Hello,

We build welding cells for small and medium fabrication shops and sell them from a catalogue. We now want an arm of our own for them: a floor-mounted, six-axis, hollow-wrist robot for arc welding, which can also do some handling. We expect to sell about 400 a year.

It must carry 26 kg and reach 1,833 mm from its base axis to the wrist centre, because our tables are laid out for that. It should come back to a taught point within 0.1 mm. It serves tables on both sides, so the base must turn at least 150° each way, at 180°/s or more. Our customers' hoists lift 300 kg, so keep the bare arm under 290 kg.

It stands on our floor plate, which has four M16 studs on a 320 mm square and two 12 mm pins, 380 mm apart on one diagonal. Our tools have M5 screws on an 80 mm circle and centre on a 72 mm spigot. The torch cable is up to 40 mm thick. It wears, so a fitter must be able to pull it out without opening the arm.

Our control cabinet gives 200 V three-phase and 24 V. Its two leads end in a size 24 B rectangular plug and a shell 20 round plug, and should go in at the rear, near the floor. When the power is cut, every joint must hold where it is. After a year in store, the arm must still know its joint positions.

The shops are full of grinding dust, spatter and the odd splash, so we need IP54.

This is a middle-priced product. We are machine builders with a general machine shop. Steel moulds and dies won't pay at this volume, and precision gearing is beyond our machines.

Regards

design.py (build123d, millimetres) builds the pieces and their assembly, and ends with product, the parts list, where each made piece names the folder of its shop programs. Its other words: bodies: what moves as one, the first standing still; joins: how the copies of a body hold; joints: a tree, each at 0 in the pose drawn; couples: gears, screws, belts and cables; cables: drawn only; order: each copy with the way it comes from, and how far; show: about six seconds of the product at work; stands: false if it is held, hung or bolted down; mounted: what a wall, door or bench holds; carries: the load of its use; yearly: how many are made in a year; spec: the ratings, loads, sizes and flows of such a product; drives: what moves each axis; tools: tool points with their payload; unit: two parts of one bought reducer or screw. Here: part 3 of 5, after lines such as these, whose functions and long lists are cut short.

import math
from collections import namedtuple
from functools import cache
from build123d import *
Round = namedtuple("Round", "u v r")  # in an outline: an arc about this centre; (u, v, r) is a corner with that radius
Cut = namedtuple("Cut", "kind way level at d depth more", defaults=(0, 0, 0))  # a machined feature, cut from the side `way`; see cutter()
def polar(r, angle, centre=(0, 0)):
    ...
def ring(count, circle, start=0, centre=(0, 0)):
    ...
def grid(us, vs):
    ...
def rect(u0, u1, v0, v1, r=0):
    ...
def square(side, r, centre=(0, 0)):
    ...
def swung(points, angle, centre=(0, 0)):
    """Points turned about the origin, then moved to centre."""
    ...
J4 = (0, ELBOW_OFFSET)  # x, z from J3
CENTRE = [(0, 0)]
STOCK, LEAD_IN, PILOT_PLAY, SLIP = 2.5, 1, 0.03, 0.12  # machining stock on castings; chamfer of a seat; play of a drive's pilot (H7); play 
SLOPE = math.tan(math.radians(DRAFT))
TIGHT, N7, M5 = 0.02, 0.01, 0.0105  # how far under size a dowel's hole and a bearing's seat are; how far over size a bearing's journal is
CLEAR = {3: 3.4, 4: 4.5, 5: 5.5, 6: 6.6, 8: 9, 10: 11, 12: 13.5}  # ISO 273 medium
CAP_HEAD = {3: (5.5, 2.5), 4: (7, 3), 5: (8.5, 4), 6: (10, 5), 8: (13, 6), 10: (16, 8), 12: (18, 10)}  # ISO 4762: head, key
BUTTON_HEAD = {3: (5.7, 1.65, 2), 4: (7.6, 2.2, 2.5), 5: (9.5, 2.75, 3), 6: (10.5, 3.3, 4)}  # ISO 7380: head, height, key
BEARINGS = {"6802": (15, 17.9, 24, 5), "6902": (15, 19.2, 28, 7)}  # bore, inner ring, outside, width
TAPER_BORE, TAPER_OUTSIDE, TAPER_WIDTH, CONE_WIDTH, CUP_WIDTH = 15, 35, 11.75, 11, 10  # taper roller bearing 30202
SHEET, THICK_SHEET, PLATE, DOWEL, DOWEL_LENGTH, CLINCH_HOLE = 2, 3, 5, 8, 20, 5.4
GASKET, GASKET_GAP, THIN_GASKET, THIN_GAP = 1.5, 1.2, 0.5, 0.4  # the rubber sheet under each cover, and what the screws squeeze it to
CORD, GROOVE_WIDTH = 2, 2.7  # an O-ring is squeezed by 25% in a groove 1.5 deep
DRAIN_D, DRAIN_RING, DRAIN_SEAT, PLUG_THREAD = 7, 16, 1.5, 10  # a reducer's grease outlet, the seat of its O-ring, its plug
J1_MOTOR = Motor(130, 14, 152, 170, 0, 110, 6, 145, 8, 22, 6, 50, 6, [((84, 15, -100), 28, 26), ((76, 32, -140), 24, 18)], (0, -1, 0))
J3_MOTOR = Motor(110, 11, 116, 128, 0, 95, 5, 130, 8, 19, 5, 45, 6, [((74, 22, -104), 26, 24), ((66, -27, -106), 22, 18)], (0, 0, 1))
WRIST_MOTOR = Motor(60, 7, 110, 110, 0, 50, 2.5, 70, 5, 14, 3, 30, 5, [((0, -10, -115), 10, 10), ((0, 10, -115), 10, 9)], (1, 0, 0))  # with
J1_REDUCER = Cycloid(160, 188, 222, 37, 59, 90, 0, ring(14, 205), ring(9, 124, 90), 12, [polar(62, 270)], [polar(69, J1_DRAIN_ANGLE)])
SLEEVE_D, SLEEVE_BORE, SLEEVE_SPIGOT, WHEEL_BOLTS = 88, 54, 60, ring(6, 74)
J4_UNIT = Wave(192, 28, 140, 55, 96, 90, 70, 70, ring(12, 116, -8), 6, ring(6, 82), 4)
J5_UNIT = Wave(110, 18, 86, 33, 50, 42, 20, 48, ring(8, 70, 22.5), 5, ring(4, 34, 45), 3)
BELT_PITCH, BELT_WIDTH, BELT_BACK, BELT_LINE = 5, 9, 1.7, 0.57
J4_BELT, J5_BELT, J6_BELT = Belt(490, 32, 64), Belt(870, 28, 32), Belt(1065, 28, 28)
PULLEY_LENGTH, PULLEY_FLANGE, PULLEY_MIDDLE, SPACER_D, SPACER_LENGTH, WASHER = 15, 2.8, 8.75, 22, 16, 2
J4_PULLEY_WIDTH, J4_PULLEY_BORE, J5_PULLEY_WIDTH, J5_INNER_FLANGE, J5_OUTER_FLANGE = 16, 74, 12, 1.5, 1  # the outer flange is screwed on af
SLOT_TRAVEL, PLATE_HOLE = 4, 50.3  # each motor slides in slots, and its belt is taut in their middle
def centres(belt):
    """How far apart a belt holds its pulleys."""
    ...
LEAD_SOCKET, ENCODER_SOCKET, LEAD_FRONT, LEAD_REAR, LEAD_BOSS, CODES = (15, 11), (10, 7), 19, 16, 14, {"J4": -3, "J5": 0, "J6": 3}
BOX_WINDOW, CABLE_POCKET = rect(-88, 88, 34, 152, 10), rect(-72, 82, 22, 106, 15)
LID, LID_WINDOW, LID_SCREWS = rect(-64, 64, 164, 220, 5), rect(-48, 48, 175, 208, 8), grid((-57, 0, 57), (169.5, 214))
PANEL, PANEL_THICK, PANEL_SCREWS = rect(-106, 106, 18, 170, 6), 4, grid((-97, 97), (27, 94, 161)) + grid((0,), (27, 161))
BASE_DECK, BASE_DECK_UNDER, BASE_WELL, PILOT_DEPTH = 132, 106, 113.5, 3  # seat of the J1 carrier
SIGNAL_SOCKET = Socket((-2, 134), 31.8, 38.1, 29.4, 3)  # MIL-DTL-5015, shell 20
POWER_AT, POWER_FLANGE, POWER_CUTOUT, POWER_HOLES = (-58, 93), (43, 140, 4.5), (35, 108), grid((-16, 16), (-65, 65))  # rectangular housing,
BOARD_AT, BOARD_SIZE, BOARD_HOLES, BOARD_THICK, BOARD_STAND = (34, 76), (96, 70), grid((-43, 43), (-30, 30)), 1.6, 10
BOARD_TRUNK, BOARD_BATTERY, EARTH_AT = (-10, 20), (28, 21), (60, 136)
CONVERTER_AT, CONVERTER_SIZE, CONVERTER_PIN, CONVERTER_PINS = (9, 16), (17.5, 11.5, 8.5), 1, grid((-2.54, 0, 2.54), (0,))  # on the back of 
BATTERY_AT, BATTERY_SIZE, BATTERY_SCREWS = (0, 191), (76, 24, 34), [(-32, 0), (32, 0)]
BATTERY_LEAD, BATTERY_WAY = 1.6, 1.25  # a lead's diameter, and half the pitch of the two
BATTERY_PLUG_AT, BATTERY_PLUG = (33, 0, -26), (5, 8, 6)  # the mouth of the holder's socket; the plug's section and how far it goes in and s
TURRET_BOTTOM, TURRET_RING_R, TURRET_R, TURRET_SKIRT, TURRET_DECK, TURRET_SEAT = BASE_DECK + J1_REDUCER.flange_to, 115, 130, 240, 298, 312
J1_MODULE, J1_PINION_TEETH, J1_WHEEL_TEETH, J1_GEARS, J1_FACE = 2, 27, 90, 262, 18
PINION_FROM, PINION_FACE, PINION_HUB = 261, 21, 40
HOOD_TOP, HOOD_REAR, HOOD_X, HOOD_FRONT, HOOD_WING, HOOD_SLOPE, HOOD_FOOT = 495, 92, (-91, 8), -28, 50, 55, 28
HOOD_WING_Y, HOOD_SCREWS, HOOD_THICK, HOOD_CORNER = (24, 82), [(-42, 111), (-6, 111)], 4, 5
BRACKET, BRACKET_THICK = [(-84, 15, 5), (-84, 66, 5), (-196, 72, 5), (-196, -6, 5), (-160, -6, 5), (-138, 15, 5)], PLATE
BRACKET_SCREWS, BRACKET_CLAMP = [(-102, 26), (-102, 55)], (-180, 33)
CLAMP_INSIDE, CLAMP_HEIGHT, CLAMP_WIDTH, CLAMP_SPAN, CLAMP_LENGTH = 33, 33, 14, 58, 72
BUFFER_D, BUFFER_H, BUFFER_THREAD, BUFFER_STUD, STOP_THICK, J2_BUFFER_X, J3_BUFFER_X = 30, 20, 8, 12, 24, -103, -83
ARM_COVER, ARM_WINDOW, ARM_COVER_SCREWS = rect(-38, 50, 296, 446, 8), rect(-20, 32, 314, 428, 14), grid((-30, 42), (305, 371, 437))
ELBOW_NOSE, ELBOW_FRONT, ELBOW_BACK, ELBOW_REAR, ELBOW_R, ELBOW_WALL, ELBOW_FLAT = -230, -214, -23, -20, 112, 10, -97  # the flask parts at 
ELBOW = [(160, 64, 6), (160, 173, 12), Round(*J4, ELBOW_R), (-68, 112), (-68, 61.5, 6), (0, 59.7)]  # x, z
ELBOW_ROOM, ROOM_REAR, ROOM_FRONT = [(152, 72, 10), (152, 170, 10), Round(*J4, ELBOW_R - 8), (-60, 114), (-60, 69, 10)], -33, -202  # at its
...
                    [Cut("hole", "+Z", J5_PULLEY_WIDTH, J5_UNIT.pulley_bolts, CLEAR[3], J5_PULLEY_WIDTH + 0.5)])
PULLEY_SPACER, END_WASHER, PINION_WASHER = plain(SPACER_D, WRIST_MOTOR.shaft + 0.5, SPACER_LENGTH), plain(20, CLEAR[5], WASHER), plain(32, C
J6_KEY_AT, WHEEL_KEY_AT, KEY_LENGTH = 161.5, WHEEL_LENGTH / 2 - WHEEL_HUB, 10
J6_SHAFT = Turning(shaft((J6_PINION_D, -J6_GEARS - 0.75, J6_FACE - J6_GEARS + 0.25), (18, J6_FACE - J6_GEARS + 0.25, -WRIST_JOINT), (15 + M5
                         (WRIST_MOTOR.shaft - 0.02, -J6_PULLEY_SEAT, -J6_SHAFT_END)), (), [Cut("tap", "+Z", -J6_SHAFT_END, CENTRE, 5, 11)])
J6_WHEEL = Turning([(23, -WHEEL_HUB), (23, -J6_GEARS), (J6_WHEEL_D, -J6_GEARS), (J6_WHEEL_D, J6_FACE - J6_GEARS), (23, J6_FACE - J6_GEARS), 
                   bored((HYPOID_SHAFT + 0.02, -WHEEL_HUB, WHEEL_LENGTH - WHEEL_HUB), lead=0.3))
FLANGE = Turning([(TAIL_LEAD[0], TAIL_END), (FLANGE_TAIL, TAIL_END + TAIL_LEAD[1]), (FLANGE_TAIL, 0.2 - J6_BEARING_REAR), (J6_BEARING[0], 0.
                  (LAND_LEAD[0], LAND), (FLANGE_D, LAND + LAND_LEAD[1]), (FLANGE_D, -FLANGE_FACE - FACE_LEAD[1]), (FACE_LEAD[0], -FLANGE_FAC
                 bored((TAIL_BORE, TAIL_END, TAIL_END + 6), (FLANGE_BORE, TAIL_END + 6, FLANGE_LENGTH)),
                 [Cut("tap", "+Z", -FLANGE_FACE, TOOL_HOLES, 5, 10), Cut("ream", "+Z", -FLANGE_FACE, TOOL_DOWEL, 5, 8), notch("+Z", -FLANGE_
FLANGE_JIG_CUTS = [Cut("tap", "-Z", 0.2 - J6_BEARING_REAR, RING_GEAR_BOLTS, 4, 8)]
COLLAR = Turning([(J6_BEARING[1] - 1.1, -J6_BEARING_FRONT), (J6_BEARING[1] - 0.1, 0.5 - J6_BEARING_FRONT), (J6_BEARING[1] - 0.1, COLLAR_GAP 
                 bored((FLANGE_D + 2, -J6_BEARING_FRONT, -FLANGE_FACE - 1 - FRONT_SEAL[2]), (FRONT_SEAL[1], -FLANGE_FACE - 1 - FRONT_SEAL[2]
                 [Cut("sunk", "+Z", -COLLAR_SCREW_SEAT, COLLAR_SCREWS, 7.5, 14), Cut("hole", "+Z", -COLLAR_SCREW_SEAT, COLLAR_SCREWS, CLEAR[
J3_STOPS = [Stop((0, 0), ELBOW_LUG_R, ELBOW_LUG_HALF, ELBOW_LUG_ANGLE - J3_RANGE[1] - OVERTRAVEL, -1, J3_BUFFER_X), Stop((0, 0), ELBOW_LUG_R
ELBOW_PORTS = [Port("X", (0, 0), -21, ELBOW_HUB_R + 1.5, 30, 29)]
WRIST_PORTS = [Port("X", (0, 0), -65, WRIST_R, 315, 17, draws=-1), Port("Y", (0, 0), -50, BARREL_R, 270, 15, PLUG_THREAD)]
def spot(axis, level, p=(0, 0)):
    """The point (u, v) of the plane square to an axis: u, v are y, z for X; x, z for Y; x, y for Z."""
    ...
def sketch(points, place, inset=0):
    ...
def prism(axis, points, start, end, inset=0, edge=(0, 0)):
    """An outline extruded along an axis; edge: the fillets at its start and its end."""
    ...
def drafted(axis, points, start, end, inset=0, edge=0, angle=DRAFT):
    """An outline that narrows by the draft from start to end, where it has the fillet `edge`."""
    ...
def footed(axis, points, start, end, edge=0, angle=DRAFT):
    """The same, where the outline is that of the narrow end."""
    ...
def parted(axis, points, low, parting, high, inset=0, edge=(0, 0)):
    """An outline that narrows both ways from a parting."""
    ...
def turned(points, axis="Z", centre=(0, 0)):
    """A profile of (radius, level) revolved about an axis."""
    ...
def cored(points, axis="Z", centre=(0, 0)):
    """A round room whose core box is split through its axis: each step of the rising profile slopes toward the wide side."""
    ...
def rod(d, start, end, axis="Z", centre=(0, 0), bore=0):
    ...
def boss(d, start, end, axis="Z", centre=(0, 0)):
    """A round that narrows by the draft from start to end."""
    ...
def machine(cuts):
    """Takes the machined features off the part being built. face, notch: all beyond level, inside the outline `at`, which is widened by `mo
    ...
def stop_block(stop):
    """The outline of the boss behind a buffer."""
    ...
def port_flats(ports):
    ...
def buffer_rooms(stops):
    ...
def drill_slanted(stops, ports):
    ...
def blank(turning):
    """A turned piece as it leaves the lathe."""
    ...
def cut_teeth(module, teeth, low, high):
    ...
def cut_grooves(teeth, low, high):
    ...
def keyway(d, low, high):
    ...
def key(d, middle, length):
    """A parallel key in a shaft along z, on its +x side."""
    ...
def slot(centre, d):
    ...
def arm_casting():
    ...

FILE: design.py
def make_lower_arm():
    with BuildPart() as p:
        add(arm_casting())
        machine(ARM_CUTS)
    return p.part


def elbow_half(side):
    """The barrel and its block on one side of the parting, from which front and back close in."""
    plan = [(x, y + way * side * SLOPE * x) for y, way, xs in ((ELBOW_FRONT, 1, (-200, 200)), (ELBOW_BACK, -1, (200, -200))) for x in xs]
    body = (prism("Y", ELBOW, ELBOW_FRONT - 10, ELBOW_BACK + 10) & prism("Z", plan, 0, 340)).solid()
    return body.fillet(4, [e for e in body.edges() if abs((e % 0.5).Y) < 0.5]) & prism("X", rect(-240, 0, 0, 340), 0, side * 200)


@cache
def elbow_skin():
    with BuildPart() as p:
        add([elbow_half(side) for side in (-1, 1)])
        add([footed("X", ELBOW_CHIN, x, 0) for x in (-80, 170)], mode=Mode.SUBTRACT)
        add([footed("Z", plan, foot, top + STOCK, angle=flare) for plan, top, foot, flare, _ in FEEDER_SEATS[1:]])
        add(prism("Z", rect(-130, ELBOW_FLAT, -100, 0), 100, 340), mode=Mode.SUBTRACT)  # flat that the lower arm passes
        add(drafted("Y", ELBOW_COVER, ELBOW_BACK - 8, ELBOW_REAR + 6, 0.2) & parted("X", rect(-40, ELBOW_REAR + 5.5, 40, 340), -100, 0, 160))
        add(turned([(0, ELBOW_NOSE - STOCK), (ELBOW_R - 2, ELBOW_NOSE - STOCK), (ELBOW_R - 2, ELBOW_FRONT + 10), (0, ELBOW_FRONT + 10)], "Y", J4))
        add(drafted("X", ELBOW_STEP, *ELBOW_STEP_X, edge=2))
        add(turned([(0, ELBOW_HUB_END), (ELBOW_HUB_R - 1, ELBOW_HUB_END, 3), (ELBOW_HUB_R + 1, ELBOW_HUB_FACE, 2), (0, ELBOW_HUB_FACE)], "X"))
        add(footed("X", square(J3_MOTOR.side, 10), 0, J3_SEAT + STOCK))
        add([drafted("X", ELBOW_NECK, 0, -66), footed("X", ELBOW_GUSSET, -50, -67)])
        add(drafted("X", ELBOW_RIB, 0, J3_SEAT - 2))
        add(footed("X", CABLE_BOX, -50, CABLE_BOX_SIDE, 7) - prism("Z", BOX_SLANT, 140, 320))
        add(footed("X", BOX_COVER, CABLE_BOX_SIDE + 4, CABLE_BOX_SIDE - 1 - STOCK))
        add([footed("Z", plan, foot, top + STOCK, angle=flare) for plan, top, foot, flare, _ in FEEDER_SEATS[:1]])
        add(drafted("X", FEEDER_LUG, *FEEDER_LUG_X))
        add(drafted("X", rect(ELBOW_NOSE + 2, ELBOW_FRONT + 8, J4[1] - ZERO_MARK, J4[1] + ZERO_MARK), ELBOW_R - 8, ELBOW_R + 1, edge=1))
        add([footed("X", STOP_ARM, -64, ELBOW_FLAT + 1), footed("X", STOP_GUSSET, -78, ELBOW_FLAT + 2)])
        buffer_rooms(J3_STOPS)
        add([drafted("X", stop_block(s), J3_STOP_ROOT, ELBOW_FLAT, edge=3) - rod(2 * ELBOW_COVER_ARC.r + 7, 0, 60, "Y", ELBOW_COVER_ARC[:2]) for s in J3_STOPS])
    return p.part

@cache
def elbow_rooms():
    """With their prints: the belt room, the cable box, the well of the J4 unit and the room of the J3 reducer."""
    inner_flat, side = ELBOW_FLAT + ELBOW_WALL, CABLE_BOX_SIDE + ELBOW_WALL
    bulkhead = [boss(2 * ELBOW_R - ELBOW_WALL + 4, -240, BULKHEAD_REAR - 1, "Y", J4), boss(2 * BULKHEAD_PAD_REAR, BULKHEAD_REAR - 2, BULKHEAD_REAR + STOCK, "Y", J4)]
    with BuildPart() as belt:
        add(drafted("Y", ELBOW_ROOM, ROOM_REAR, ROOM_FRONT))
        add(prism("X", ELBOW_CHIN, -80, 170, inset=-ELBOW_WALL - 3), mode=Mode.SUBTRACT)
        add(prism("Z", [(-130, ROOM_FRONT), (inner_flat + 3, ROOM_FRONT), (inner_flat - 1.5, ROOM_REAR), (-130, ROOM_REAR)], 100, 320), mode=Mode.SUBTRACT)
        add([*bulkhead, boss(2 * ELBOW_HUB_R - 16, -80, -2, "X")], mode=Mode.SUBTRACT)
        add([boss(PLATE_BOSS + 3, ROOM_FRONT, DRUM_FOOT + STOCK, "Y", at) for at in J4_PLATE_SCREWS], mode=Mode.SUBTRACT)
        add([boss(DRUM_EAR_D + 2.5, BULKHEAD_REAR - 2, DRUM_FOOT + STOCK, "Y", at) for at in DRUM_SCREWS], mode=Mode.SUBTRACT)
        add(elbow_print())
    with BuildPart() as box:
        add(drafted("X", BOX_ROOM, side, -70))
        add([Pos(0, ELBOW_WALL) * prism("Z", BOX_SLANT, 140, 320), *bulkhead], mode=Mode.SUBTRACT)
        add([boss(LEAD_BOSS + 1, -88, PLUG_PLATE_X - STOCK, "X", at) for at in PLUG_PLATE_SCREWS], mode=Mode.SUBTRACT)
        add(drafted("X", BOX_OPENING, side, CABLE_BOX_SIDE - 35, -0.4))
    pilot = J4_UNIT.pilot / 2 - STOCK
    well = turned([(0, ELBOW_NOSE - 36), (ELBOW_R - 3, ELBOW_NOSE - 32), (ELBOW_R - 2, ELBOW_NOSE - STOCK), (J4_WELL + 1.4, ELBOW_NOSE - STOCK), (J4_WELL, BULKHEAD + 1, 4), (BULKHEAD_PAD + 2, BULKHEAD + 1), (BULKHEAD_PAD, BULKHEAD - STOCK),
                   (pilot, BULKHEAD - STOCK), (pilot - 0.5, BULKHEAD_REAR + STOCK), (0, BULKHEAD_REAR + STOCK)], "Y", J4)
    return belt.part, box.part, well, cored(J3_ROOM, "X")


def elbow_print():
    """The opening under the cover, and on from there the print of the belt room."""
    return drafted("Y", ELBOW_COVER, ROOM_REAR, ELBOW_REAR + 50, ELBOW_RIM - 0.4) & parted("X", rect(-50, ELBOW_REAR + 48, 40, 340), -100, 0, 160)


@cache
def elbow_casting():
    with BuildPart() as p:
        add(elbow_skin())
        for room in elbow_rooms():
            add(room, mode=Mode.SUBTRACT)
    return p.part


def make_elbow_housing():
    with BuildPart() as p:
        add(elbow_casting())
        machine(ELBOW_CUTS + ELBOW_JIG_CUTS)
        drill_slanted(J3_STOPS, ELBOW_PORTS)
    return p.part


def forearm_side(wall):
    """The side beam with its rounded edges, and the deeper wall under the hump."""
    side = drafted("X", SIDE, FOREARM_PARTING, -40, wall)
    beam = (side & prism("Z", BEAM_PLAN, -100, 200, inset=wall)).solid()
    face = max((f for f in beam.faces() if f.normal_at().X > 0.9), key=lambda f: f.area)
    beam = beam.fillet(BEAM_EDGE - wall, [e for e in face.edges() if e.center().Y < BEAM_PLAN[2][1] - wall - 3])
    return beam + (side & prism("Z", SIDE_PLAN, -100, 200, inset=wall))


def forearm_tube():
    """Its ends are coned, so that they leave the sand."""
    return turned([(0, MOUTH - 2), (MOUTH_R, MOUTH, 4), (TUBE_R, CONE), (TUBE_R, ROOT_FRONT - 1.5, ROOT_BLEND), (ROOT_R, ROOT_FRONT + 0.5, 2), (ROOT_R, ROOT_REAR + 1.5), (0, ROOT_REAR + 5.5)], "Y")


@cache
def forearm_skin():
    flare = [(HUMP_SIDE, 480), (HUMP_SIDE, ROOT_FRONT - 1, ROOT_BLEND), (HUMP_SIDE + 12, ROOT_FRONT + 1), (HUMP_SIDE + 12, ROOT_FRONT + 7)]
    with BuildPart() as p:
        add(forearm_side(0))
        add(turned([(0, NOSE_FACE + STOCK), (NOSE_SWING + 1, NOSE_FACE + STOCK, 3), (NOSE_SWING + 10, -70), (NOSE_SWING + 11, -40), (0, -40)], "X"), mode=Mode.SUBTRACT)
        add(drafted("X", HUMP, FOREARM_PARTING, HUMP_SIDE, edge=7))
        add(forearm_tube())
        add([footed("X", ROOT_CHIN, x, 0) for x in (-ROOT_R, ROOT_R)], mode=Mode.SUBTRACT)
        add(prism("Y", swung(rect(ROOT_FLAT, ROOT_R + 5, -40, 40), ROOT_FLAT_ANGLE), ROOT_FRONT - 1, ROOT_FLAT_END), mode=Mode.SUBTRACT)
        add(parted("X", SPINE, -30, 0, 30) & prism("Z", flare + [(-x, *rest) for x, *rest in flare[::-1]], 40, 150))
        add(drafted("X", rect(ROOT_REAR - 17, ROOT_REAR - 2, -ZERO_MARK, ZERO_MARK), ROOT_R - 8, ROOT_R + 3, edge=1))
        (x0, y0), (x1, y1) = BEAM_PLAN[1:3]
        add(Pos(x0, y0) * Rot(0, 0, math.degrees(math.atan2(x0 - x1, y1 - y0))) * drafted("X", NAME_FIELD, 1, -1, angle=15), mode=Mode.SUBTRACT)
        add(boss(J5_UNIT.ring + 1, -84, NOSE_SEAT + STOCK, "X"), mode=Mode.SUBTRACT)
    return p.part


def motor_windows(end):
    return [drafted("X", swung(MOTOR_WINDOW, 0, at), MOTOR_WALL_BACK, end) for at in (J5_MOTOR_AT, J6_MOTOR_AT)]


@cache
def forearm_room():
    """The open side beam with its ribs and bosses, and the hump behind the motors' wall."""
    with BuildPart() as p:
        add(forearm_side(FOREARM_WALL))
        add(drafted("X", HUMP, FOREARM_PARTING, HUMP_SIDE - FOREARM_WALL, FOREARM_WALL, 2.5))
        add(boss(2 * NOSE_SWING + 35, -40, NOSE_FACE - FOREARM_WALL - 1, "X"), mode=Mode.SUBTRACT)
        add([boss(2 * NOSE_R - 2, -70, SIDE_SEAT + 1, "X"), boss(95, SIDE_SEAT + 5, SIDE_SEAT - STOCK, "X"), forearm_tube()], mode=Mode.SUBTRACT)
        add(Pos(HUMP_SIDE - FOREARM_WALL + 1, 0, 1) * forearm_tube(), mode=Mode.SUBTRACT)  # the tube's crown rises to the hump's side, so that the core lifts off it
        add(drafted("X", MOTOR_WALL, MOTOR_WALL_BACK, SIDE_SEAT + 1), mode=Mode.SUBTRACT)
        add([drafted("X", swung(MOTOR_PAD, 0, at), SIDE_SEAT + 5, SIDE_SEAT - STOCK) for at in (J5_MOTOR_AT, J6_MOTOR_AT)], mode=Mode.SUBTRACT)
        add([footed("X", rect(y - 3, y + 3, -80, 150), -60, SIDE_SEAT + 1) for y in BEAM_RIBS], mode=Mode.SUBTRACT)
        for at in COVER_SCREWS + COVER_DOWELS:
            root = MOTOR_WALL_BACK if at[0] > HUMP_FRONT and at[1] > HUMP_FLOOR else -52
            add(footed("X", square(14, 6.5, at), root, FOREARM_PARTING - 1), mode=Mode.SUBTRACT)
        add([boss(LEAD_BOSS + 1, -86, BEAM_FOOT - STOCK, "X", at) for at in BEAM_SCREWS], mode=Mode.SUBTRACT)
        add(motor_windows(SIDE_SEAT - 6))
        add([drafted("X", CABLE_DOOR, -80, -40), boss(J5_UNIT.pilot - 2 * STOCK, SIDE_SEAT - 6, NOSE_SEAT + 18, "X")])
    return p.part


@cache
def forearm_casting():
    with BuildPart() as p:
        add(forearm_skin())
        add([forearm_room(), cored(TUBE_ROOM, "Y")], mode=Mode.SUBTRACT)
    return p.part


def make_forearm():
    with BuildPart() as p:
        add(forearm_casting())
        machine(FOREARM_CUTS + ROOT_SCREW_CUTS + ROOT_CUTS + ROOT_JIG_CUTS)
    return p.part


def cover_body(wall):
    rim, lip, crown = (sketch(outline, lambda q, x=x: spot("X", x, q), inset) for outline, x, inset in ((SIDE, SIDE_RIM + STOCK + wall, 1.25 * wall - 0.1 - wall * SLOPE), (SIDE, SIDE_RIM - 3, 1.25 * wall + 0.1), (COVER_CROWN, COVER_TOP + 0.9 * wall, wall)))
    return Solid.make_loft([f.outer_wire() for f in (rim, lip, crown)], ruled=True)


@cache
def cover_casting():
    with BuildPart() as p:
        add(cover_body(0))
        add(cover_body(COVER_WALL).cut(*(boss(17, COVER_TOP, SIDE_RIM + 20, "X", at) for at in COVER_SCREWS + COVER_DOWELS)), mode=Mode.SUBTRACT)
    return p.part


def make_forearm_cover():
    with BuildPart() as p:
        add(cover_casting())
        machine(COVER_CUTS)
    return p.part


@cache
def wrist_skin():
    with BuildPart() as p:
        body = drafted("X", WRIST_SIDE, WRIST_FACE, WRIST_JOINT - STOCK, SLOPE * (WRIST_JOINT - WRIST_FACE))
        add(body.fillet(2, body.faces().sort_by(Axis.X)[-1].edges()))
        add(turned([(0, BARREL_FRONT - STOCK), (BARREL_R, BARREL_FRONT - STOCK), (BARREL_R, BARREL_REAR, 3), (0, BARREL_REAR)], "Y"))
        add(prism("Y", WRIST_FLAT, -24, 24), mode=Mode.SUBTRACT)
        add(drafted("X", GEAR_POCKET, WRIST_JOINT - 5, GEAR_FLOOR, -0.5, 1.5), mode=Mode.SUBTRACT)
        port_flats(WRIST_PORTS[:1])
    return p.part


@cache
def wrist_casting():
    with BuildPart() as p:
        add(wrist_skin())
        add(turned([(0, -100), (J6_BEARING[1] / 2 - STOCK, -100), (J6_BEARING[1] / 2 - STOCK, -40, 3), (29, -40), (29, -30), (0, -30)], "Y"), mode=Mode.SUBTRACT)
        port_flats(WRIST_PORTS[1:])
    return p.part


def make_wrist_body():
    with BuildPart() as p:
        add(wrist_casting())
        machine(WRIST_CUTS)
        drill_slanted([], WRIST_PORTS)
    return p.part


# ---------------------------------------------------------------- turned and milled pieces
def lathe_piece(turning):
    with BuildPart() as p:
        add(blank(turning))
        machine(turning.cuts)
    return p.part


def make_j1_wheel():
    with BuildPart() as p:
        add(lathe_piece(J1_WHEEL))
        cut_teeth(J1_MODULE, J1_WHEEL_TEETH, 0, J1_FACE)
    return p.part


def make_j1_pinion():
    with BuildPart() as p:
        add(blank(J1_PINION))
        cut_teeth(J1_MODULE, J1_PINION_TEETH, 0, PINION_FACE)
        add(keyway(J1_MOTOR.shaft, 0, PINION_LENGTH), mode=Mode.SUBTRACT)
    return p.part


def make_j6_shaft():
    with BuildPart() as p:
        add(lathe_piece(J6_SHAFT))
        cut_teeth(J6_MODULE, J6_PINION_TEETH, J6_SHAFT.outside[0][1], J6_SHAFT.outside[2][1])
        add(key(WRIST_MOTOR.shaft, J6_KEY_AT, KEY_LENGTH), mode=Mode.SUBTRACT)
    return p.part


def make_j6_wheel():
    with BuildPart() as p:
        add(blank(J6_WHEEL))
        cut_teeth(J6_MODULE, J6_WHEEL_TEETH, -J6_GEARS, J6_FACE - J6_GEARS)
        add(keyway(HYPOID_SHAFT, -WHEEL_HUB, WHEEL_LENGTH - WHEEL_HUB), mode=Mode.SUBTRACT)
    return p.part


def make_j4_pulley():
    with BuildPart() as p:
        add(lathe_piece(J4_PULLEY))
        cut_grooves(J4_BELT.driven, 0, J4_PULLEY_WIDTH)
    return p.part


def make_j5_pulley():
    with BuildPart() as p:
        add(lathe_piece(J5_PULLEY))
        cut_grooves(J5_BELT.driven, J5_INNER_FLANGE, J5_PULLEY_WIDTH)
    return p.part


def make_pulley_spacer():
    with BuildPart() as p:
        add(blank(PULLEY_SPACER))
        add(keyway(WRIST_MOTOR.shaft, 0, SPACER_LENGTH), mode=Mode.SUBTRACT)
    return p.part


def make_flange():
    with BuildPart() as p:
        add(lathe_piece(FLANGE))
        machine(FLANGE_JIG_CUTS)
    return p.part


def make_collar():
    return lathe_piece(COLLAR)


def make_cable_tube():
    return lathe_piece(CABLE_TUBE)


def make_tube_liner():
    return lathe_piece(TUBE_LINER)


def make_guide_sleeve():
    with BuildPart() as p:
        add(lathe_piece(GUIDE_SLEEVE))
        machine([GUIDE_WINDOW])
    return p.part


def make_stop_post():
    return lathe_piece(STOP_POST)


def make_liner():
    return lathe_piece(LINER)


def make_torch_sleeve():
    return lathe_piece(TORCH_SLEEVE)


def make_torch_tube():
    return make_race(TORCH_D, TORCH_BORE, TORCH_TUBE_LENGTH)


def make_end_washer():
    return lathe_piece(END_WASHER)


def make_pinion_washer():
    return lathe_piece(PINION_WASHER)


def make_gear_plate():
    with BuildPart() as p:
        add(prism("X", WRIST_SIDE, PLATE_BACK, WRIST_JOINT))
        machine(GEAR_PLATE_CUTS)
    return p.part


def make_spool():
    with BuildPart() as p:
        add(lathe_piece(SPOOL))
        with BuildSketch():
            SlotArc(Edge.make_three_point_arc(*SPOOL_POCKET.at), SPOOL_POCKET.d)
        extrude(amount=SPOOL_POCKET.level, mode=Mode.SUBTRACT)
    return p.part


def make_drum():
    with BuildPart() as p:
        add(lathe_piece(DRUM))
        add(prism("Z", DRUM_OUTLINE, DRUM_START, SPOOL_LENGTH), mode=Mode.INTERSECT)
    return p.part


BAR_CUTS = [Cut("hole", "+Z", BAR[1], BAR_HOLES, CLEAR[3], BAR[1] + 0.5)]


def make_clamp_bar():
    with BuildPart() as p:
        Box(SPOOL_LENGTH, *BAR, align=(Align.CENTER, Align.CENTER, Align.MIN))
        machine(BAR_CUTS)
    return p.part


# ---------------------------------------------------------------- sheet metal: outline, thickness, round holes as (diameter, centres), other openings, tapped holes
Flat = namedtuple("Flat", "outline thick holes openings tapped", defaults=((), ()))
MOTOR_SCREWS = ring(4, WRIST_MOTOR.circle, 45)
socket_screws = lambda s: [p[:2] for p in square(s.holes, 0, s.at)]
BOARD_SCREWS = swung(BOARD_HOLES, 0, BOARD_AT)
POWER_SCREWS = swung(POWER_HOLES, 0, POWER_AT)
oblong = lambda sizes, r=0, at=(0, 0), more=0: swung(rect(-(sizes[0] + more) / 2, (sizes[0] + more) / 2, -(sizes[1] + more) / 2, (sizes[1] + more) / 2, r), 0, at)
CONNECTOR_PANEL = Flat(PANEL, PANEL_THICK, [(CLEAR[5], PANEL_SCREWS), (CLEAR[3], BOARD_SCREWS), (CLEAR[8], [EARTH_AT]), (SIGNAL_SOCKET.body + 0.6, [SIGNAL_SOCKET.at])], [oblong(POWER_CUTOUT, 2, POWER_AT)],
                       [(4, POWER_SCREWS), (SIGNAL_SOCKET.screw, socket_screws(SIGNAL_SOCKET))])
BATTERY_LID = Flat(LID, THICK_SHEET, [(CLEAR[4], LID_SCREWS), (CLEAR[3], swung(BATTERY_SCREWS, 0, BATTERY_AT))])
BRACKET_CLAMP_SCREWS = swung([(0, -CLAMP_SPAN / 2), (0, CLAMP_SPAN / 2)], 0, BRACKET_CLAMP)
HARNESS_BRACKET = Flat(BRACKET, BRACKET_THICK, [(CLEAR[6], BRACKET_SCREWS)], (), [(5, BRACKET_CLAMP_SCREWS)])
ARM_LID = Flat(ARM_COVER, SHEET, [(CLEAR[5], ARM_COVER_SCREWS)])
GLAND_NOTCHES = [p for (x, z), d in zip(J3_GLANDS, GLAND_HOLES) for p in ((x - d / 2, z - GLAND_DROP), (x - d / 2, z + d / 2, d / 2 - 0.1), (x + d / 2, z + d / 2, d / 2 - 0.1), (x + d / 2, z - GLAND_DROP))]
ELBOW_LID = Flat(ELBOW_COVER + GLAND_NOTCHES, SHEET, [(CLEAR[4], ELBOW_COVER_SCREWS), (TORCH_SPIGOT + 0.4, [J4]), (CLINCH_HOLE, swung(TORCH_SCREWS, 0, J4))])

BOX_LID = Flat(BOX_COVER, THICK_SHEET, [(CLEAR[4], BOX_COVER_SCREWS), (GLAND_THREAD + 0.5, [BOX_GLAND])])
BOX_PLUG_PLATE = Flat(PLUG_PLATE, SHEET, [(CLEAR[5], PLUG_PLATE_SCREWS)], [oblong(size[::-1], 0, at, 0.2) for size, at in zip(BOX_SOCKETS, BOX_PLUGS)])
PULLEY_DISC = Flat([Round(0, 0, J5_FLANGE_D / 2)], J5_OUTER_FLANGE, [(21, CENTRE), (CLEAR[3], J5_UNIT.pulley_bolts)])
J4_MOTOR_PLATE = Flat(J4_PLATE, PLATE, [(PLATE_HOLE, CENTRE)], [slot(at, CLEAR[6]) for at in J4_PLATE_SLOTS], [(5, MOTOR_SCREWS)])
WRIST_MOTOR_PLATE = Flat(MOTOR_PLATE, PLATE, [(PLATE_HOLE, CENTRE)], [slot(at, CLEAR[5]) for at in MOTOR_PLATE_SLOTS], [(5, MOTOR_SCREWS)])


def flat_piece(flat):
    with BuildPart() as p:
        add(prism("Z", flat.outline, 0, flat.thick))
        for d, centres in (*flat.holes, *flat.tapped):
            with Locations(*[(*at[:2], flat.thick) for at in centres]):
                Hole(d / 2)
        for opening in flat.openings:
            add(prism("Z", opening, 0, flat.thick), mode=Mode.SUBTRACT)
    return p.part


def make_connector_panel():
    return flat_piece(CONNECTOR_PANEL)


def make_battery_lid():
    return flat_piece(BATTERY_LID)


def make_harness_bracket():
    return flat_piece(HARNESS_BRACKET)


def make_arm_cover():
    return flat_piece(ARM_LID)


def make_elbow_cover():
    return flat_piece(ELBOW_LID)


def make_cable_box_cover():
    return flat_piece(BOX_LID)


def make_plug_plate():
    return flat_piece(BOX_PLUG_PLATE)


def make_plug_bracket():
    section = [(BEAM_FOOT, BEAM_TOE), (BEAM_FOOT, BEAM_LEG, 2 * SHEET), (BEAM_TIP, BEAM_LEG), (BEAM_TIP, BEAM_LEG + SHEET), (BEAM_FOOT - SHEET, BEAM_LEG + SHEET, SHEET), (BEAM_FOOT - SHEET, BEAM_TOE)]
    with BuildPart() as p:
        add(prism("Z", section, *BEAM_SPAN))
        add([prism("Y", oblong(size, 0, (BEAM_PLUG_X, z), 0.2), BEAM_LEG, BEAM_LEG + SHEET) for size, z in zip(BEAM_SOCKETS, BEAM_PLUGS)], mode=Mode.SUBTRACT)
        machine([Cut("hole", "+X", BEAM_FOOT, BEAM_SCREWS, CLEAR[5], SHEET)])
    return p.part


def make_pulley_flange():
    with BuildPart() as p:
        add(rod(J5_FLANGE_D, 0, J5_OUTER_FLANGE))
        for d, centres in PULLEY_DISC.holes:
            with Locations(*[(*at, J5_OUTER_FLANGE) for at in centres]):
                Hole(d / 2)
    return p.part


def make_j4_motor_plate():
    return flat_piece(J4_MOTOR_PLATE)


def make_wrist_motor_plate():
    return flat_piece(WRIST_MOTOR_PLATE)


def make_harness_clamp():
    a, b, end, inner, outer = CLAMP_INSIDE / 2, CLAMP_INSIDE / 2 + SHEET, CLAMP_LENGTH / 2, SHEET, 2 * SHEET
    half = [(a, CLAMP_HEIGHT, inner), (a, 0, outer), (end, 0, 0), (end, SHEET, 0), (b, SHEET, inner), (b, CLAMP_HEIGHT + SHEET, outer)]
    with BuildPart() as p:
        add(prism("Y", half + [(-x, z, r) for x, z, r in half[::-1]], -CLAMP_WIDTH / 2, CLAMP_WIDTH / 2))
        with Locations((-CLAMP_SPAN / 2, 0, SHEET), (CLAMP_SPAN / 2, 0, SHEET)):
            Hole(CLEAR[5] / 2)
    return p.part


def make_hood():
    """A roof over the guide sleeve, on a rear wall with a foot; a wing slopes toward the J1 motor."""
    under, wall, inner, outer = HOOD_TOP - HOOD_THICK, HOOD_REAR - HOOD_THICK, HOOD_THICK, 2 * HOOD_THICK
    side = [(HOOD_FRONT, under), (wall, under, inner), (wall, TURRET_DECK, outer), (HOOD_REAR + HOOD_FOOT, TURRET_DECK), (HOOD_REAR + HOOD_FOOT, TURRET_DECK + HOOD_THICK), (HOOD_REAR, TURRET_DECK + HOOD_THICK, inner), (HOOD_REAR, HOOD_TOP, outer), (HOOD_FRONT, HOOD_TOP)]
    centre = (HOOD_X[1] + 2, under - inner)
    knee = lambda r: (centre[0] + r * math.tan(math.radians(HOOD_SLOPE / 2)), centre[1] + r, r)
    tip = lambda r: polar(HOOD_WING, -HOOD_SLOPE, polar(r, 90 - HOOD_SLOPE, centre))
    with BuildPart() as p:
        add(prism("X", side, *HOOD_X))
        add(prism("Y", [(HOOD_X[1] - 5, under), knee(inner), tip(inner), tip(outer), knee(outer), (HOOD_X[1] - 5, HOOD_TOP)], *HOOD_WING_Y))
        ends = [e for e in p.edges().filter_by(GeomType.LINE) if abs(e.length - HOOD_THICK) < 0.01]
        fillet([e for e in ends if not HOOD_FRONT + 1 < e.center().Y < HOOD_REAR + HOOD_FOOT - 1 or e.center().X > tip(inner)[0] - 1], HOOD_CORNER)
        with Locations(*[(*at, TURRET_DECK + HOOD_THICK) for at in HOOD_SCREWS]):
            Hole(CLEAR[6] / 2, HOOD_THICK)
    return p.part


# ---------------------------------------------------------------- gaskets: outline, opening and how far that is inset, the screw holes' diameter and places, thickness
Gasket = namedtuple("Gasket", "outline opening inset hole screws thick", defaults=(GASKET,))
GASKETS = {
    "Panel gasket": Gasket(PANEL, BOX_WINDOW, 0, CLEAR[5], PANEL_SCREWS), "Lid gasket": Gasket(LID, LID_WINDOW, 0, CLEAR[4], LID_SCREWS), "Arm gasket": Gasket(ARM_COVER, ARM_WINDOW, 0, CLEAR[5], ARM_COVER_SCREWS),
    "Elbow gasket": Gasket(ELBOW_COVER, ELBOW_COVER, ELBOW_RIM + 2, CLEAR[4], ELBOW_COVER_SCREWS), "Box gasket": Gasket(BOX_COVER, BOX_OPENING, 0, CLEAR[4], BOX_COVER_SCREWS),
    "Forearm gasket": Gasket(SIDE, SIDE, 14.5, COVER_DOWEL, COVER_SCREWS + COVER_DOWELS, THIN_GASKET),
}


def gasket(g):
    with BuildPart() as p:
        add(prism("Z", g.outline, 0, g.thick))
        add(prism("Z", g.opening, 0, g.thick, g.inset), mode=Mode.SUBTRACT)
        with Locations(*[(*at, g.thick) for at in g.screws]):
            Hole(g.hole / 2)
    return p.part


def make_panel_gasket():
    return gasket(GASKETS["Panel gasket"])


def make_lid_gasket():
    return gasket(GASKETS["Lid gasket"])


def make_arm_gasket():
    return gasket(GASKETS["Arm gasket"])


def make_elbow_gasket():
    return gasket(GASKETS["Elbow gasket"])


def make_box_gasket():
    return gasket(GASKETS["Box gasket"])


def make_forearm_gasket():
    return gasket(GASKETS["Forearm gasket"])


def make_backup_board():
    with BuildPart() as p:
        Box(*BOARD_SIZE, BOARD_THICK, align=(Align.CENTER, Align.CENTER, Align.MIN))
        with Locations(*[(*at, BOARD_THICK) for at in BOARD_HOLES]):
            Hole(1.6)
        with Locations(*[(*at, BOARD_THICK) for at in swung(CONVERTER_PINS, 0, CONVERTER_AT)]):
            Hole(CONVERTER_PIN / 2)
    return p.part


# ---------------------------------------------------------------- bought: motors
def motor_room(m):
    """Radii of the stator and the rotor; levels of the winding, of the rear bearing wall and of the encoder."""
    return 0.38 * m.side, 0.22 * m.side, (-m.flange - 6, -0.56 * m.bell), (-0.76 * m.bell, -0.76 * m.bell - 5), 6 - (m.cap or m.bell)


def plug_mouth(m, k):
    root, length, _ = m.plugs[k]
    return Vector(root) + Vector(m.exit) * length


def make_motor_housing(m):
    """Flange, frame with its corner flutes, end bell, and the two right-angle plugs in their sockets."""
    stator, _, (front, _), wall, end = motor_room(m)
    bolts, flute, journal = ring(4, m.circle, 45), CAP_HEAD[m.bolt][0] / 2 + 2, m.shaft / 2 + 1.55
    with BuildPart() as p:
        add(prism("Z", square(m.side - 4, 0.13 * m.side), -m.frame, -m.flange))
        add([prism("Z", swung([Round(m.circle / 2, 0, flute), (m.side, -2 * flute), (m.side, 2 * flute)], a), -m.bell, -m.flange) for a in (45, 135, 225, 315)], mode=Mode.SUBTRACT)
        fillet(p.edges(Select.NEW).filter_by(Axis.Z), 0.03 * m.side)
        fillet(p.edges().group_by(Axis.Z)[0], 1.5)
        add(prism("Z", square(m.side, 0.09 * m.side), -m.flange, 0))
        add([rod(CLEAR[m.bolt], -m.flange, 0, "Z", at) for at in bolts], mode=Mode.SUBTRACT)
        add(turned([(0, 0), (m.pilot / 2, 0), (m.pilot / 2, m.pilot_h - 0.5), (m.pilot / 2 - 0.5, m.pilot_h), (0, m.pilot_h)]))
        if m.bell > m.frame:
            add(turned([(0, -m.bell), (m.side / 2 - 4, -m.bell, 6), (m.side / 2 - 4, -m.frame), (0, -m.frame)]))
        if m.cap:
            add(turned([(0, -m.cap), (42, -m.cap, 4), (44, -m.bell), (0, -m.bell)]))
        for root, length, d in m.plugs:
            at = Vector(root)
            if m is WRIST_MOTOR:
                add(prism("Z", rect(-length, length, at.Y - d / 2 - 1.5, at.Y + d / 2 + 1.5, 2), at.Z - 5, -m.bell))
            else:
                add(prism("X", square(d + 2, 3, (at.Y, at.Z)), 0.36 * m.side, at.X + d / 2 + 1, edge=(0, 2)))
                add(Plane(origin=at, z_dir=m.exit).location * turned([(0, 0), (d / 2, 0), (d / 2, length - 6), (d / 2 - 3, length), (0, length)]))
        add(turned([(0, 10), (journal, 10), (journal, front + 3), (stator, front + 3), (stator, wall[0]), (journal, wall[0]), (journal, wall[1]), (0.26 * m.side, wall[1]), (0.26 * m.side, end), (0, end)]), mode=Mode.SUBTRACT)
        if m.pilot_h > 4:
            add(rod(m.pilot + 2, 1.2, 3.9, bore=m.pilot - 1.5 * CORD), mode=Mode.SUBTRACT)  # O-ring groove
    return p.part


def make_motor_stator(m):
    stator, rotor, (front, rear), _, _ = motor_room(m)
    head = 0.07 * m.side
    with BuildPart() as p:
        add(turned([(rotor + 2, front, 1.5), (stator - 2, front, 1.5), (stator - 2, front - head), (stator, front - head), (stator, rear + head), (stator - 2, rear + head), (stator - 2, rear, 1.5), (rotor + 2, rear, 1.5), (rotor + 2, rear + head), (rotor + 0.6, rear + head), (rotor + 0.6, front - head), (rotor + 2, front - head)]))
    return p.part


def make_motor_rotor(m):
    """Shaft with its key, magnet pack, brake disc and code disc."""
    stator, rotor, (front, rear), wall, _ = motor_room(m)
    r, head, end = m.shaft / 2 + 1.5, 0.07 * m.side, m.shaft / 2 - 0.005
    with BuildPart() as p:
        add(turned([(0, m.reach), (end - 0.5, m.reach), (end, m.reach - 0.5), (end, m.collar), (r, m.collar), (r, front + 2.95), (r + 3, front + 2.95), (r + 3, front - head), (rotor, front - head), (rotor, rear + head), (r, rear + head),
                    (r, rear - 2), (stator - 5, rear - 2), (stator - 5, rear - 4), (r + 3, rear - 4), (r + 3, wall[0] + 0.05), (r, wall[0] + 0.05), (r, wall[1] - 2), (0.2 * m.side, wall[1] - 2), (0.2 * m.side, wall[1] - 3), (0, wall[1] - 3)]))
        add(key(m.shaft, (m.reach + m.collar) / 2, m.reach - m.collar - 4))
        machine([Cut("tap", "+Z", m.reach, CENTRE, m.end_screw, 3 * m.end_screw)])
    return p.part


def make_motor_brake(m):
    stator, _, (_, rear), wall, _ = motor_room(m)
    with BuildPart() as p:
        add(rod(2 * stator, wall[0], rear - 4.3, bore=m.shaft + 12))
    return p.part


def make_motor_encoder(m):
    _, _, _, wall, end = motor_room(m)
    with BuildPart() as p:
        add(rod(0.52 * m.side, end, wall[1] - 4))
    return p.part


# ---------------------------------------------------------------- bought: reducers
def make_cycloid_case(c):
    r, near = c.body / 2, c.output / 2 + 0.05
    start = min(c.flange_from, 8)
    step = [(r, start), (r, c.flange_from)] if c.flange_from > start else []
    with BuildPart() as p:
        add(turned([(near, start), *step, (c.flange / 2, c.flange_from, 0.5), (c.flange / 2, c.flange_to, 0.5), (r, c.flange_to), (r, c.length - 1), (r - 1, c.length), (near - 6, c.length), (near - 6, c.length - 12), (near + 3, c.length - 12), (near + 3, start + 12), (near, start + 12)]))
        add(rod(c.body + 2, c.flange_to + 5, c.flange_to + 7.7, bore=c.body - 1.5 * CORD), mode=Mode.SUBTRACT)  # O-ring groove
        machine([Cut("hole", "-Z", c.flange_from, c.case_bolts, CLEAR[8], c.flange_to - c.flange_from)] + [Cut("sunk", "-Z", c.flange_from + c.sunk, c.case_bolts, 14, c.sunk)] * bool(c.sunk))
    return p.part


def make_cycloid_carrier(c):
    """The output: flange, main bearings, cranks and discs as one body."""
    r, start = c.output / 2, min(c.flange_from, 8)
    room = [(SLEEVE_D / 2 + 0.05, c.length), (SLEEVE_D / 2 + 0.05, 40.05), (SLEEVE_D / 2 + 3.05, 40.05), (SLEEVE_D / 2 + 3.05, 27.95), (26, 27.95), (26, J1_SEAL[2]), (J1_SEAL[1] / 2, J1_SEAL[2]), (J1_SEAL[1] / 2, 0)] if c is J1_REDUCER else [(21, c.length), (21, c.length - 30), (14.05, c.length - 30), (14.05, 8), (0, 8), (0, 0)]
    with BuildPart() as p:
        add(turned([(r - 1, 0), (r, 1), (r, start + 12.05), (r + 3, start + 12.05), (r + 3, c.length - 12.05), (r - 6, c.length - 12.05), (r - 6, c.length), *room]))
        machine([Cut("tap", "-Z", 0, c.output_bolts, c.output_bolt, 22), Cut("ream", "-Z", 0, c.dowel, DOWEL + 0.03, 11)])
        machine([Cut("hole", "-Z", 0, c.drain, DRAIN_D, c.length)])
    return p.part


def make_j1_sleeve():
    top = J1_GEARS - BASE_DECK
    with BuildPart() as p:
        add(turned([(SLEEVE_BORE / 2, 28), (SLEEVE_D / 2 + 3, 28), (SLEEVE_D / 2 + 3, 40), (SLEEVE_D / 2, 40), (SLEEVE_D / 2, top), (SLEEVE_SPIGOT / 2, top), (SLEEVE_SPIGOT / 2, top + 7.5), (SLEEVE_SPIGOT / 2 - 0.5, top + 8), (SLEEVE_BORE / 2, top + 8)]))
        machine([Cut("tap", "+Z", top, WHEEL_BOLTS, 5, 11)])
    return p.part


def make_input_gear(m, gap):
    """From the motor shaft's collar (z = 0) into the reducer, whose output face lies `gap` from the motor's."""
    seat, tip = m.reach - m.collar + 0.5, gap - m.collar - 10
    hub = min(seat + 5, tip - 22)
    with BuildPart() as p:
        add(turned([(m.shaft / 2 + 0.5, 0), (20, 0), (20, hub), (14, hub), (14, tip), (6, tip), (6, seat + 6), (3.3, seat + 6), (3.3, seat), (m.shaft / 2 + 0.005, seat), (m.shaft / 2 + 0.005, 0.5)]))
        add(keyway(m.shaft, 0, seat), mode=Mode.SUBTRACT)
    return p.part


def make_wave_output(w, holes, spigot=0):
    """Outer ring of the crossed roller bearing, with the flexspline."""
    r, inner = w.ring / 2, w.bore / 2 + (1 if w is J4_UNIT else 3)
    nose = [(inner, 0.2 - J5_SPIGOT_DEPTH), (spigot / 2 - 0.3, 0.2 - J5_SPIGOT_DEPTH), (spigot / 2, 0.5 - J5_SPIGOT_DEPTH), (spigot / 2, 0)] if spigot else [(inner, 0)]
    with BuildPart() as p:
        add(turned([*nose, (r - 1, 0), (r, 1), (r, w.ring_to), (w.fixed / 2 + 0.05, w.ring_to), (w.fixed / 2 + 0.05, w.ring_to - 4), (w.fixed / 2 + 2.05, w.ring_to - 4), (w.fixed / 2 + 2.05, 4), (inner, 4)]))
        machine(holes)
    return p.part


def make_wave_fixed(w):
    """Inner ring of the bearing, with the circular spline."""
    r, inner = w.fixed / 2, w.shaft / 2 + 0.05
    with BuildPart() as p:
        add(turned([(inner + 3, 4.05), (r + 2, 4.05), (r + 2, w.ring_to - 4.05), (r, w.ring_to - 4.05), (r, w.fixed_to), (w.pilot / 2, w.fixed_to), (w.pilot / 2, w.fixed_to + 2.5), (w.pilot / 2 - 0.5, w.fixed_to + 3), (inner, w.fixed_to + 3), (inner, w.ring_to + 0.05), (inner + 3, w.ring_to + 0.05)]))
        machine([Cut("tap", "+Z", w.fixed_to, w.fixed_bolts, w.fixed_bolt, 3 * w.fixed_bolt - 2)])
    return p.part


def make_wave_input(w):
    """The hollow input shaft with the wave generator."""
    r, inner = w.shaft / 2, w.bore / 2
    spigot = [(J4_PULLEY_BORE / 2, w.shaft_to), (J4_PULLEY_BORE / 2, w.shaft_to + 3), (inner, w.shaft_to + 3)] if w is J4_UNIT else [(inner, w.shaft_to)]
    with BuildPart() as p:
        add(turned([(inner, 4.05), (r, 4.05), (r, 9), (r + 3, 9), (r + 3, w.ring_to), (r, w.ring_to), (r, w.shaft_to), *spigot]))
        machine([Cut("tap", "+Z", w.shaft_to, w.pulley_bolts, w.pulley_bolt, 11)])
    return p.part


def make_hypoid_pinion():
    """z is the distance from the wrist's middle plane; the head is drawn to its pitch surface."""
    seat, thread, collar, (_, _, tab, reach) = HYPOID_SHAFT + M5, LOCKNUT[0], -WHEEL_HUB - CONE_WIDTH, LOCK_WASHER
    with BuildPart() as p:
        add(turned([(0, -HYPOID_TIP), (HYPOID_R, -HYPOID_TIP), (HYPOID_R, -HYPOID_HEAD), (9.5, -HYPOID_HEAD), (9.5, collar), (seat / 2, collar), (seat / 2, PINION_END - 1.2),
                    (thread / 2, PINION_END - 1.2), (thread / 2, PINION_TIP - 0.6), (thread / 2 - 0.6, PINION_TIP), (0, PINION_TIP)]))
        add(key(HYPOID_SHAFT, WHEEL_KEY_AT, KEY_LENGTH), mode=Mode.SUBTRACT)
        add(prism("Z", rect(-thread, 0.2 - reach, -tab / 2 - 0.05, tab / 2 + 0.05), PINION_END - 1, PINION_TIP), mode=Mode.SUBTRACT)  # groove for the washer's tab
    return p.part


def make_hypoid_ring():
    """z is the distance ahead of the wrist centre; the face is drawn to its pitch surface, where it meets the pinion's."""
    face, web, back = HYPOID_R + 0.02 - HYPOID_AT[0], -RING_GEAR_WEB, -J6_BEARING_REAR - SHIM
    with BuildPart() as p:
        add(turned([(FLANGE_TAIL / 2 + 0.02, web), (36, web), (36, face), (46, face), (46, back - 1), (40, back - 1), (40, back), (FLANGE_TAIL / 2 + 0.02, back)]))
        machine([Cut("hole", "-Z", web, RING_GEAR_BOLTS, CLEAR[4], back - web)])
    return p.part


# ---------------------------------------------------------------- bought: bearings, belts, seals, electrics, fasteners
def make_race(outside, bore, width):
    with BuildPart() as p:
        Cylinder(outside / 2, width, align=(Align.CENTER, Align.CENTER, Align.MIN))
        Hole(bore / 2)
    return p.part


def make_inner_ring(name):
    bore, inner, _, width = BEARINGS[name]
    return make_race(inner, bore, width)


def make_outer_ring(name):
    _, inner, outside, width = BEARINGS[name]
    with BuildPart() as p:
        add(turned([(inner / 2 + 0.05, 0.3), (outside / 2 - 1.3, 0.3), (outside / 2 - 1.3, 0), (outside / 2, 0), (outside / 2, width), (outside / 2 - 1.3, width), (outside / 2 - 1.3, width - 0.3), (inner / 2 + 0.05, width - 0.3)]))
    return p.part


def make_taper_ring(cup):
    """The cup, or the cone with its rollers; the cone's back face lies at z = 0."""
    race = lambda z: 15.5 - 0.22 * z
    start = TAPER_WIDTH - CUP_WIDTH
    with BuildPart() as p:
        if cup:
            add(turned([(race(start), start), (TAPER_OUTSIDE / 2, start), (TAPER_OUTSIDE / 2, TAPER_WIDTH - 0.5), (TAPER_OUTSIDE / 2 - 0.5, TAPER_WIDTH), (race(TAPER_WIDTH), TAPER_WIDTH)]))
        else:
            add(turned([(TAPER_BORE / 2, 0), (12, 0), (12, 1), (race(1) - 0.03, 1), (race(10) - 0.03, 10), (10, 10), (10, CONE_WIDTH), (TAPER_BORE / 2, CONE_WIDTH)]))
    return p.part


def make_roller_ring(outer):
    bore, outside, width = J6_BEARING
    r, side = 41.5 + 0.05 * outer, (outside if outer else bore) / 2
    with BuildPart() as p:
        add(turned([(side, 0), (r, 0), (r, 3), (r + 3.5, width / 2), (r, width - 3), (r, width), (side, width)]))
    return p.part


def make_lip_seal(d, outside, width):
    with BuildPart() as p:
        add(turned([(outside / 2, 0), (outside / 2, width), (outside / 2 - 1.2, width), (outside / 2 - 1.2, 1.2), (d / 2 + 1.5, 1.2), (d / 2 + 1.5, width - 1), (d / 2 - 0.2, width - 1), (d / 2 - 0.2, width - 2), (d / 2 + 0.4, 0)]))
    return p.part


def make_v_ring(d):
    """It grips a shaft and turns with it; its lip runs on a face at z = 0."""
    r = d / 2 - 0.2
    with BuildPart() as p:
        add(turned([(r, 1.5), (r, 7), (r + 5, 7), (r + 5, 4.5), (r + 1.8, 2.4), (r + 6.5, 0.5), (r + 6.5, -0.2), (r + 5.5, -0.2)]))
    return p.part


def make_o_ring(seat):
    with BuildPart() as p:
        Torus((seat - 1.5 * CORD) / 2 + CORD / 2, CORD / 2)
    return p.part


@cache
def make_stock_pulley(teeth):
    tip, low, high = tip_d(teeth), 3.5, PULLEY_LENGTH - 1
    with BuildPart() as p:
        add(rod(tip, low, high))
        cut_grooves(teeth, low, high)
        add([rod(17, 0, 2.5), rod(tip + 2 * PULLEY_FLANGE, 2.5, low), rod(tip + 2 * PULLEY_FLANGE, high, PULLEY_LENGTH)])
        add([rod(WRIST_MOTOR.shaft + 0.01, 0, PULLEY_LENGTH), keyway(WRIST_MOTOR.shaft, 0, PULLEY_LENGTH)], mode=Mode.SUBTRACT)
    return p.part


def make_belt(belt):
    """The back of a toothed belt, from the driven pulley at the origin to the motor's."""
    path = [Round(0, 0, tip_d(belt.driven) / 2 + 0.02), Round(centres(belt), 0, tip_d(belt.motor) / 2 + 0.02)]
    with BuildPart() as p:
        add(prism("Z", path, -BELT_WIDTH / 2, BELT_WIDTH / 2, inset=-BELT_BACK))
        add(prism("Z", path, -BELT_WIDTH / 2, BELT_WIDTH / 2), mode=Mode.SUBTRACT)
    return p.part


def make_key(d):
    with BuildPart() as p:
        add(key(d, 0, KEY_LENGTH))
    return p.part


def make_dowel(d, length):
    with BuildPart() as p:
        add(turned([(0, 0), (0.4 * d, 0), (d / 2, d / 10), (d / 2, length - d / 10), (0.4 * d, length), (0, length)]))
    return p.part


def hexagon(across):
    return ring(6, across / math.cos(math.pi / 6))


@cache
def make_screw(standard, m, length):
    lead = min(0.12 * m, 0.6)
    with BuildPart() as p:
        if standard == "ISO4762":
            (head, socket), high = CAP_HEAD[m], m
            crown = [(head / 2, 0.9 * m), (head / 2 - 0.1 * m, m)]
        else:
            head, high, socket = BUTTON_HEAD[m]
            crown = [(head / 2, 0.15 * high), (0.42 * head, 0.55 * high), (0.3 * head, 0.87 * high), (0.21 * head + 0.3, high)]
        add(turned([(0, -length), (m / 2 - lead, -length), (m / 2, lead - length), (m / 2, 0), (head / 2, 0), *crown, (0, high)]))
        add(prism("Z", hexagon(socket), 0.45 * high, high), mode=Mode.SUBTRACT)
    return p.part


def make_washer_screw():
    """M8 with a captive hardened washer, which bears at z = 0."""
    with BuildPart() as p:
        add([Pos(0, 0, ROOT_WASHER[1]) * make_screw(CAP, 8, ROOT_SCREW_LENGTH), rod(ROOT_WASHER[0], 0, ROOT_WASHER[1])])
    return p.part


def make_earth_nut():
    with BuildPart() as p:
        add(prism("Z", hexagon(13), 0, 6.8))
        Hole(4)
    return p.part


def make_locknut():
    thread, outside, width, face = LOCKNUT
    with BuildPart() as p:
        add(turned([(thread / 2, 0), (face / 2, 0), (outside / 2, 1.2), (outside / 2, width), (thread / 2, width)]))
        with PolarLocations(outside / 2, 4):
            Box(4, LOCK_WASHER[2], 3 * width, mode=Mode.SUBTRACT)
    return p.part


def make_lock_washer():
    """Its inner tab lies in the shaft's groove; of its eleven outer tabs, one is bent up into a slot of the nut."""
    (outside, thick, tab, reach), face = LOCK_WASHER, LOCKNUT[3] / 2
    slanted = [(face - 1, 0), (face + 0.2, 0), (outside / 2, 1.6), (outside / 2 - 0.4, 2.5), (face, thick), (face - 1, thick)]
    with BuildPart() as p:
        add([rod(2 * face, 0, thick, bore=LOCKNUT[0] + 0.1), prism("Z", rect(1 - face, -reach, 0.1 - tab / 2, tab / 2 - 0.1), 0, thick)])
        add([Rot(0, 0, 360 * k / 11) * prism("Y", slanted, 0.5 - tab / 2, tab / 2 - 0.5) for k in range(1, 11)])
        add(prism("Y", [(face - 1, 0), (face + 1.1, 0, 1), (face + 1.1, 4), (face + 0.1, 4), (face + 0.1, thick), (face - 1, thick)], 0.1 - tab / 2, tab / 2 - 0.1))
    return p.part


def make_clinch_nut():
    with BuildPart() as p:
        add([rod(7.9, 0, 2), rod(CLINCH_HOLE, -0.9, 0)])
        Hole(2)
    return p.part


def make_buffer():
    with BuildPart() as p:
        add(turned([(0, -BUFFER_STUD), (BUFFER_THREAD / 2, -BUFFER_STUD), (BUFFER_THREAD / 2, 0), (BUFFER_D / 2, 0), (BUFFER_D / 2 - 1, BUFFER_H, 2), (0, BUFFER_H)]))
    return p.part


def make_grease_nipple():
    with BuildPart() as p:
        add(prism("Z", hexagon(8), 0, 3))
        add([rod(6, -6, 0), turned([(0, 3), (2.2, 3), (2.2, 6), (3.25, 7.5), (2, 10), (0, 10)])])
    return p.part


def make_grease_plug():
    with BuildPart() as p:
        add([rod(PLUG_THREAD, -8, 0), rod(14, 0, 3)])
        add(prism("Z", hexagon(5), -2, 3), mode=Mode.SUBTRACT)
    return p.part


def make_power_socket():
    """A keyed rectangular housing with six contact modules, and the pins for the hood's levers; z points out of the panel."""
    with BuildPart() as p:
        add([prism("Z", oblong(POWER_FLANGE, 4), 0, POWER_FLANGE[2]), prism("Z", oblong((POWER_FLANGE[0], 118), 5), 0, 29), prism("Z", oblong(POWER_CUTOUT, 2, more=-1), -16, 0)])
        add(prism("Z", oblong(POWER_CUTOUT, 2, more=2), 14, 29), mode=Mode.SUBTRACT)
        add([prism("Z", oblong((30, 13.6), 1, (0, 14.6 * (k - 2.5))), 14, 27) for k in range(6)] + [rod(4, 14, 27, "Z", (10, 50))])
        add([rod(6, side * 21, side * 27, "X", (y, 18)) for side, y in grid((-1, 1), (-36, 36))])
        add([rod(CLEAR[4], 0, POWER_FLANGE[2], "Z", at) for at in POWER_HOLES], mode=Mode.SUBTRACT)
    return p.part


def make_connector(size, axis):
    """A latched plug in its socket, whose flange lies on the sheet at z = 0 and whose two barbs catch behind it; the plug's rib lets it into no other axis's socket."""
    wide, high = size
    with BuildPart() as p:
        add([prism("Z", oblong(size), -LEAD_REAR, 8), prism("Z", oblong(size, more=3), 0, 1.5), prism("Z", oblong(size, more=-1), 8, LEAD_FRONT)])
        add([prism("Y", [(side * wide / 2, -SHEET - 3), (side * (wide / 2 + 0.5), -SHEET - 0.05), (side * wide / 2, -SHEET - 0.05)], -2, 2) for side in (-1, 1)])
        add([prism("Z", rect(-wide / 2 - 2, -wide / 2 + 1, -2, 2), 4, LEAD_FRONT - 3), prism("Z", square(2, 0, (CODES[axis], high / 2)), 1.5, LEAD_FRONT - 3)])
    return p.part


def make_socket(s):
    """A keyed round socket with a square flange; z points out of the panel."""
    with BuildPart() as p:
        add([prism("Z", square(s.side, 4), 0, 3), rod(s.body, -16, 20)])
        add(rod(s.body - 4, 6, 20) - prism("Z", rect(s.body / 2 - 4, s.body, -1.5, 1.5), 0, 21), mode=Mode.SUBTRACT)
        add([rod(CLEAR[s.screw], 0, 3, "Z", at) for at in square(s.holes, 0)], mode=Mode.SUBTRACT)
        add([rod(2, 6, 15, "Z", at) for at in ring(12, s.body - 14, 15) + ring(4, s.body / 4)])
    return p.part


def make_battery():
    """Two lithium cells in a holder that hangs under the lid, with a socket at one end."""
    (length, width, high), (x, _, mouth) = BATTERY_SIZE, BATTERY_PLUG_AT
    with BuildPart() as p:
        add([prism("Z", rect(-length / 2, length / 2, -width / 2, width / 2, 3), -8, 0), prism("X", rect(-9, 9, -high, -4, 8), -27, 27), prism("Z", rect(26, length / 2, -6, 6, 1), mouth, mouth + 10)])
        add([prism("Z", oblong(BATTERY_PLUG, 0, (x, 0), 0.1), mouth, mouth + BATTERY_PLUG[2]), prism("Z", rect(x - 1.5, x + 1.5, -6, 6), mouth + 1.95, mouth + 5)], mode=Mode.SUBTRACT)
        machine([Cut("hole", "+Z", 0, BATTERY_SCREWS, 3, 9)])
    return p.part


def make_battery_plug():
    """The socket's mouth lies at z = 0; two barbs catch in its windows, and each lead runs through to its contact."""
    _, wide, reach = BATTERY_PLUG
    with BuildPart() as p:
        add(prism("Z", oblong(BATTERY_PLUG), -reach, reach))
        add([prism("X", [(side * wide / 2, 2), (side * (wide / 2 + 0.5), 2), (side * wide / 2, 4.5)], -1, 1) for side in (-1, 1)])
        add([rod(BATTERY_LEAD, -reach, reach, "Z", (0, side * BATTERY_WAY)) for side in (-1, 1)], mode=Mode.SUBTRACT)
    return p.part


def make_converter():
    """It lies on the back of the board, at z = 0, with its pins through the board."""
    with BuildPart() as p:
        add(prism("Z", oblong(CONVERTER_SIZE), -CONVERTER_SIZE[2], 0))
        add([rod(CONVERTER_PIN, -1, BOARD_THICK + 1, "Z", at) for at in CONVERTER_PINS])
    return p.part


def make_board_spacer():
    with BuildPart() as p:
        add(prism("Z", hexagon(5.5), 0, BOARD_STAND))
        Hole(1.5)
    return p.part
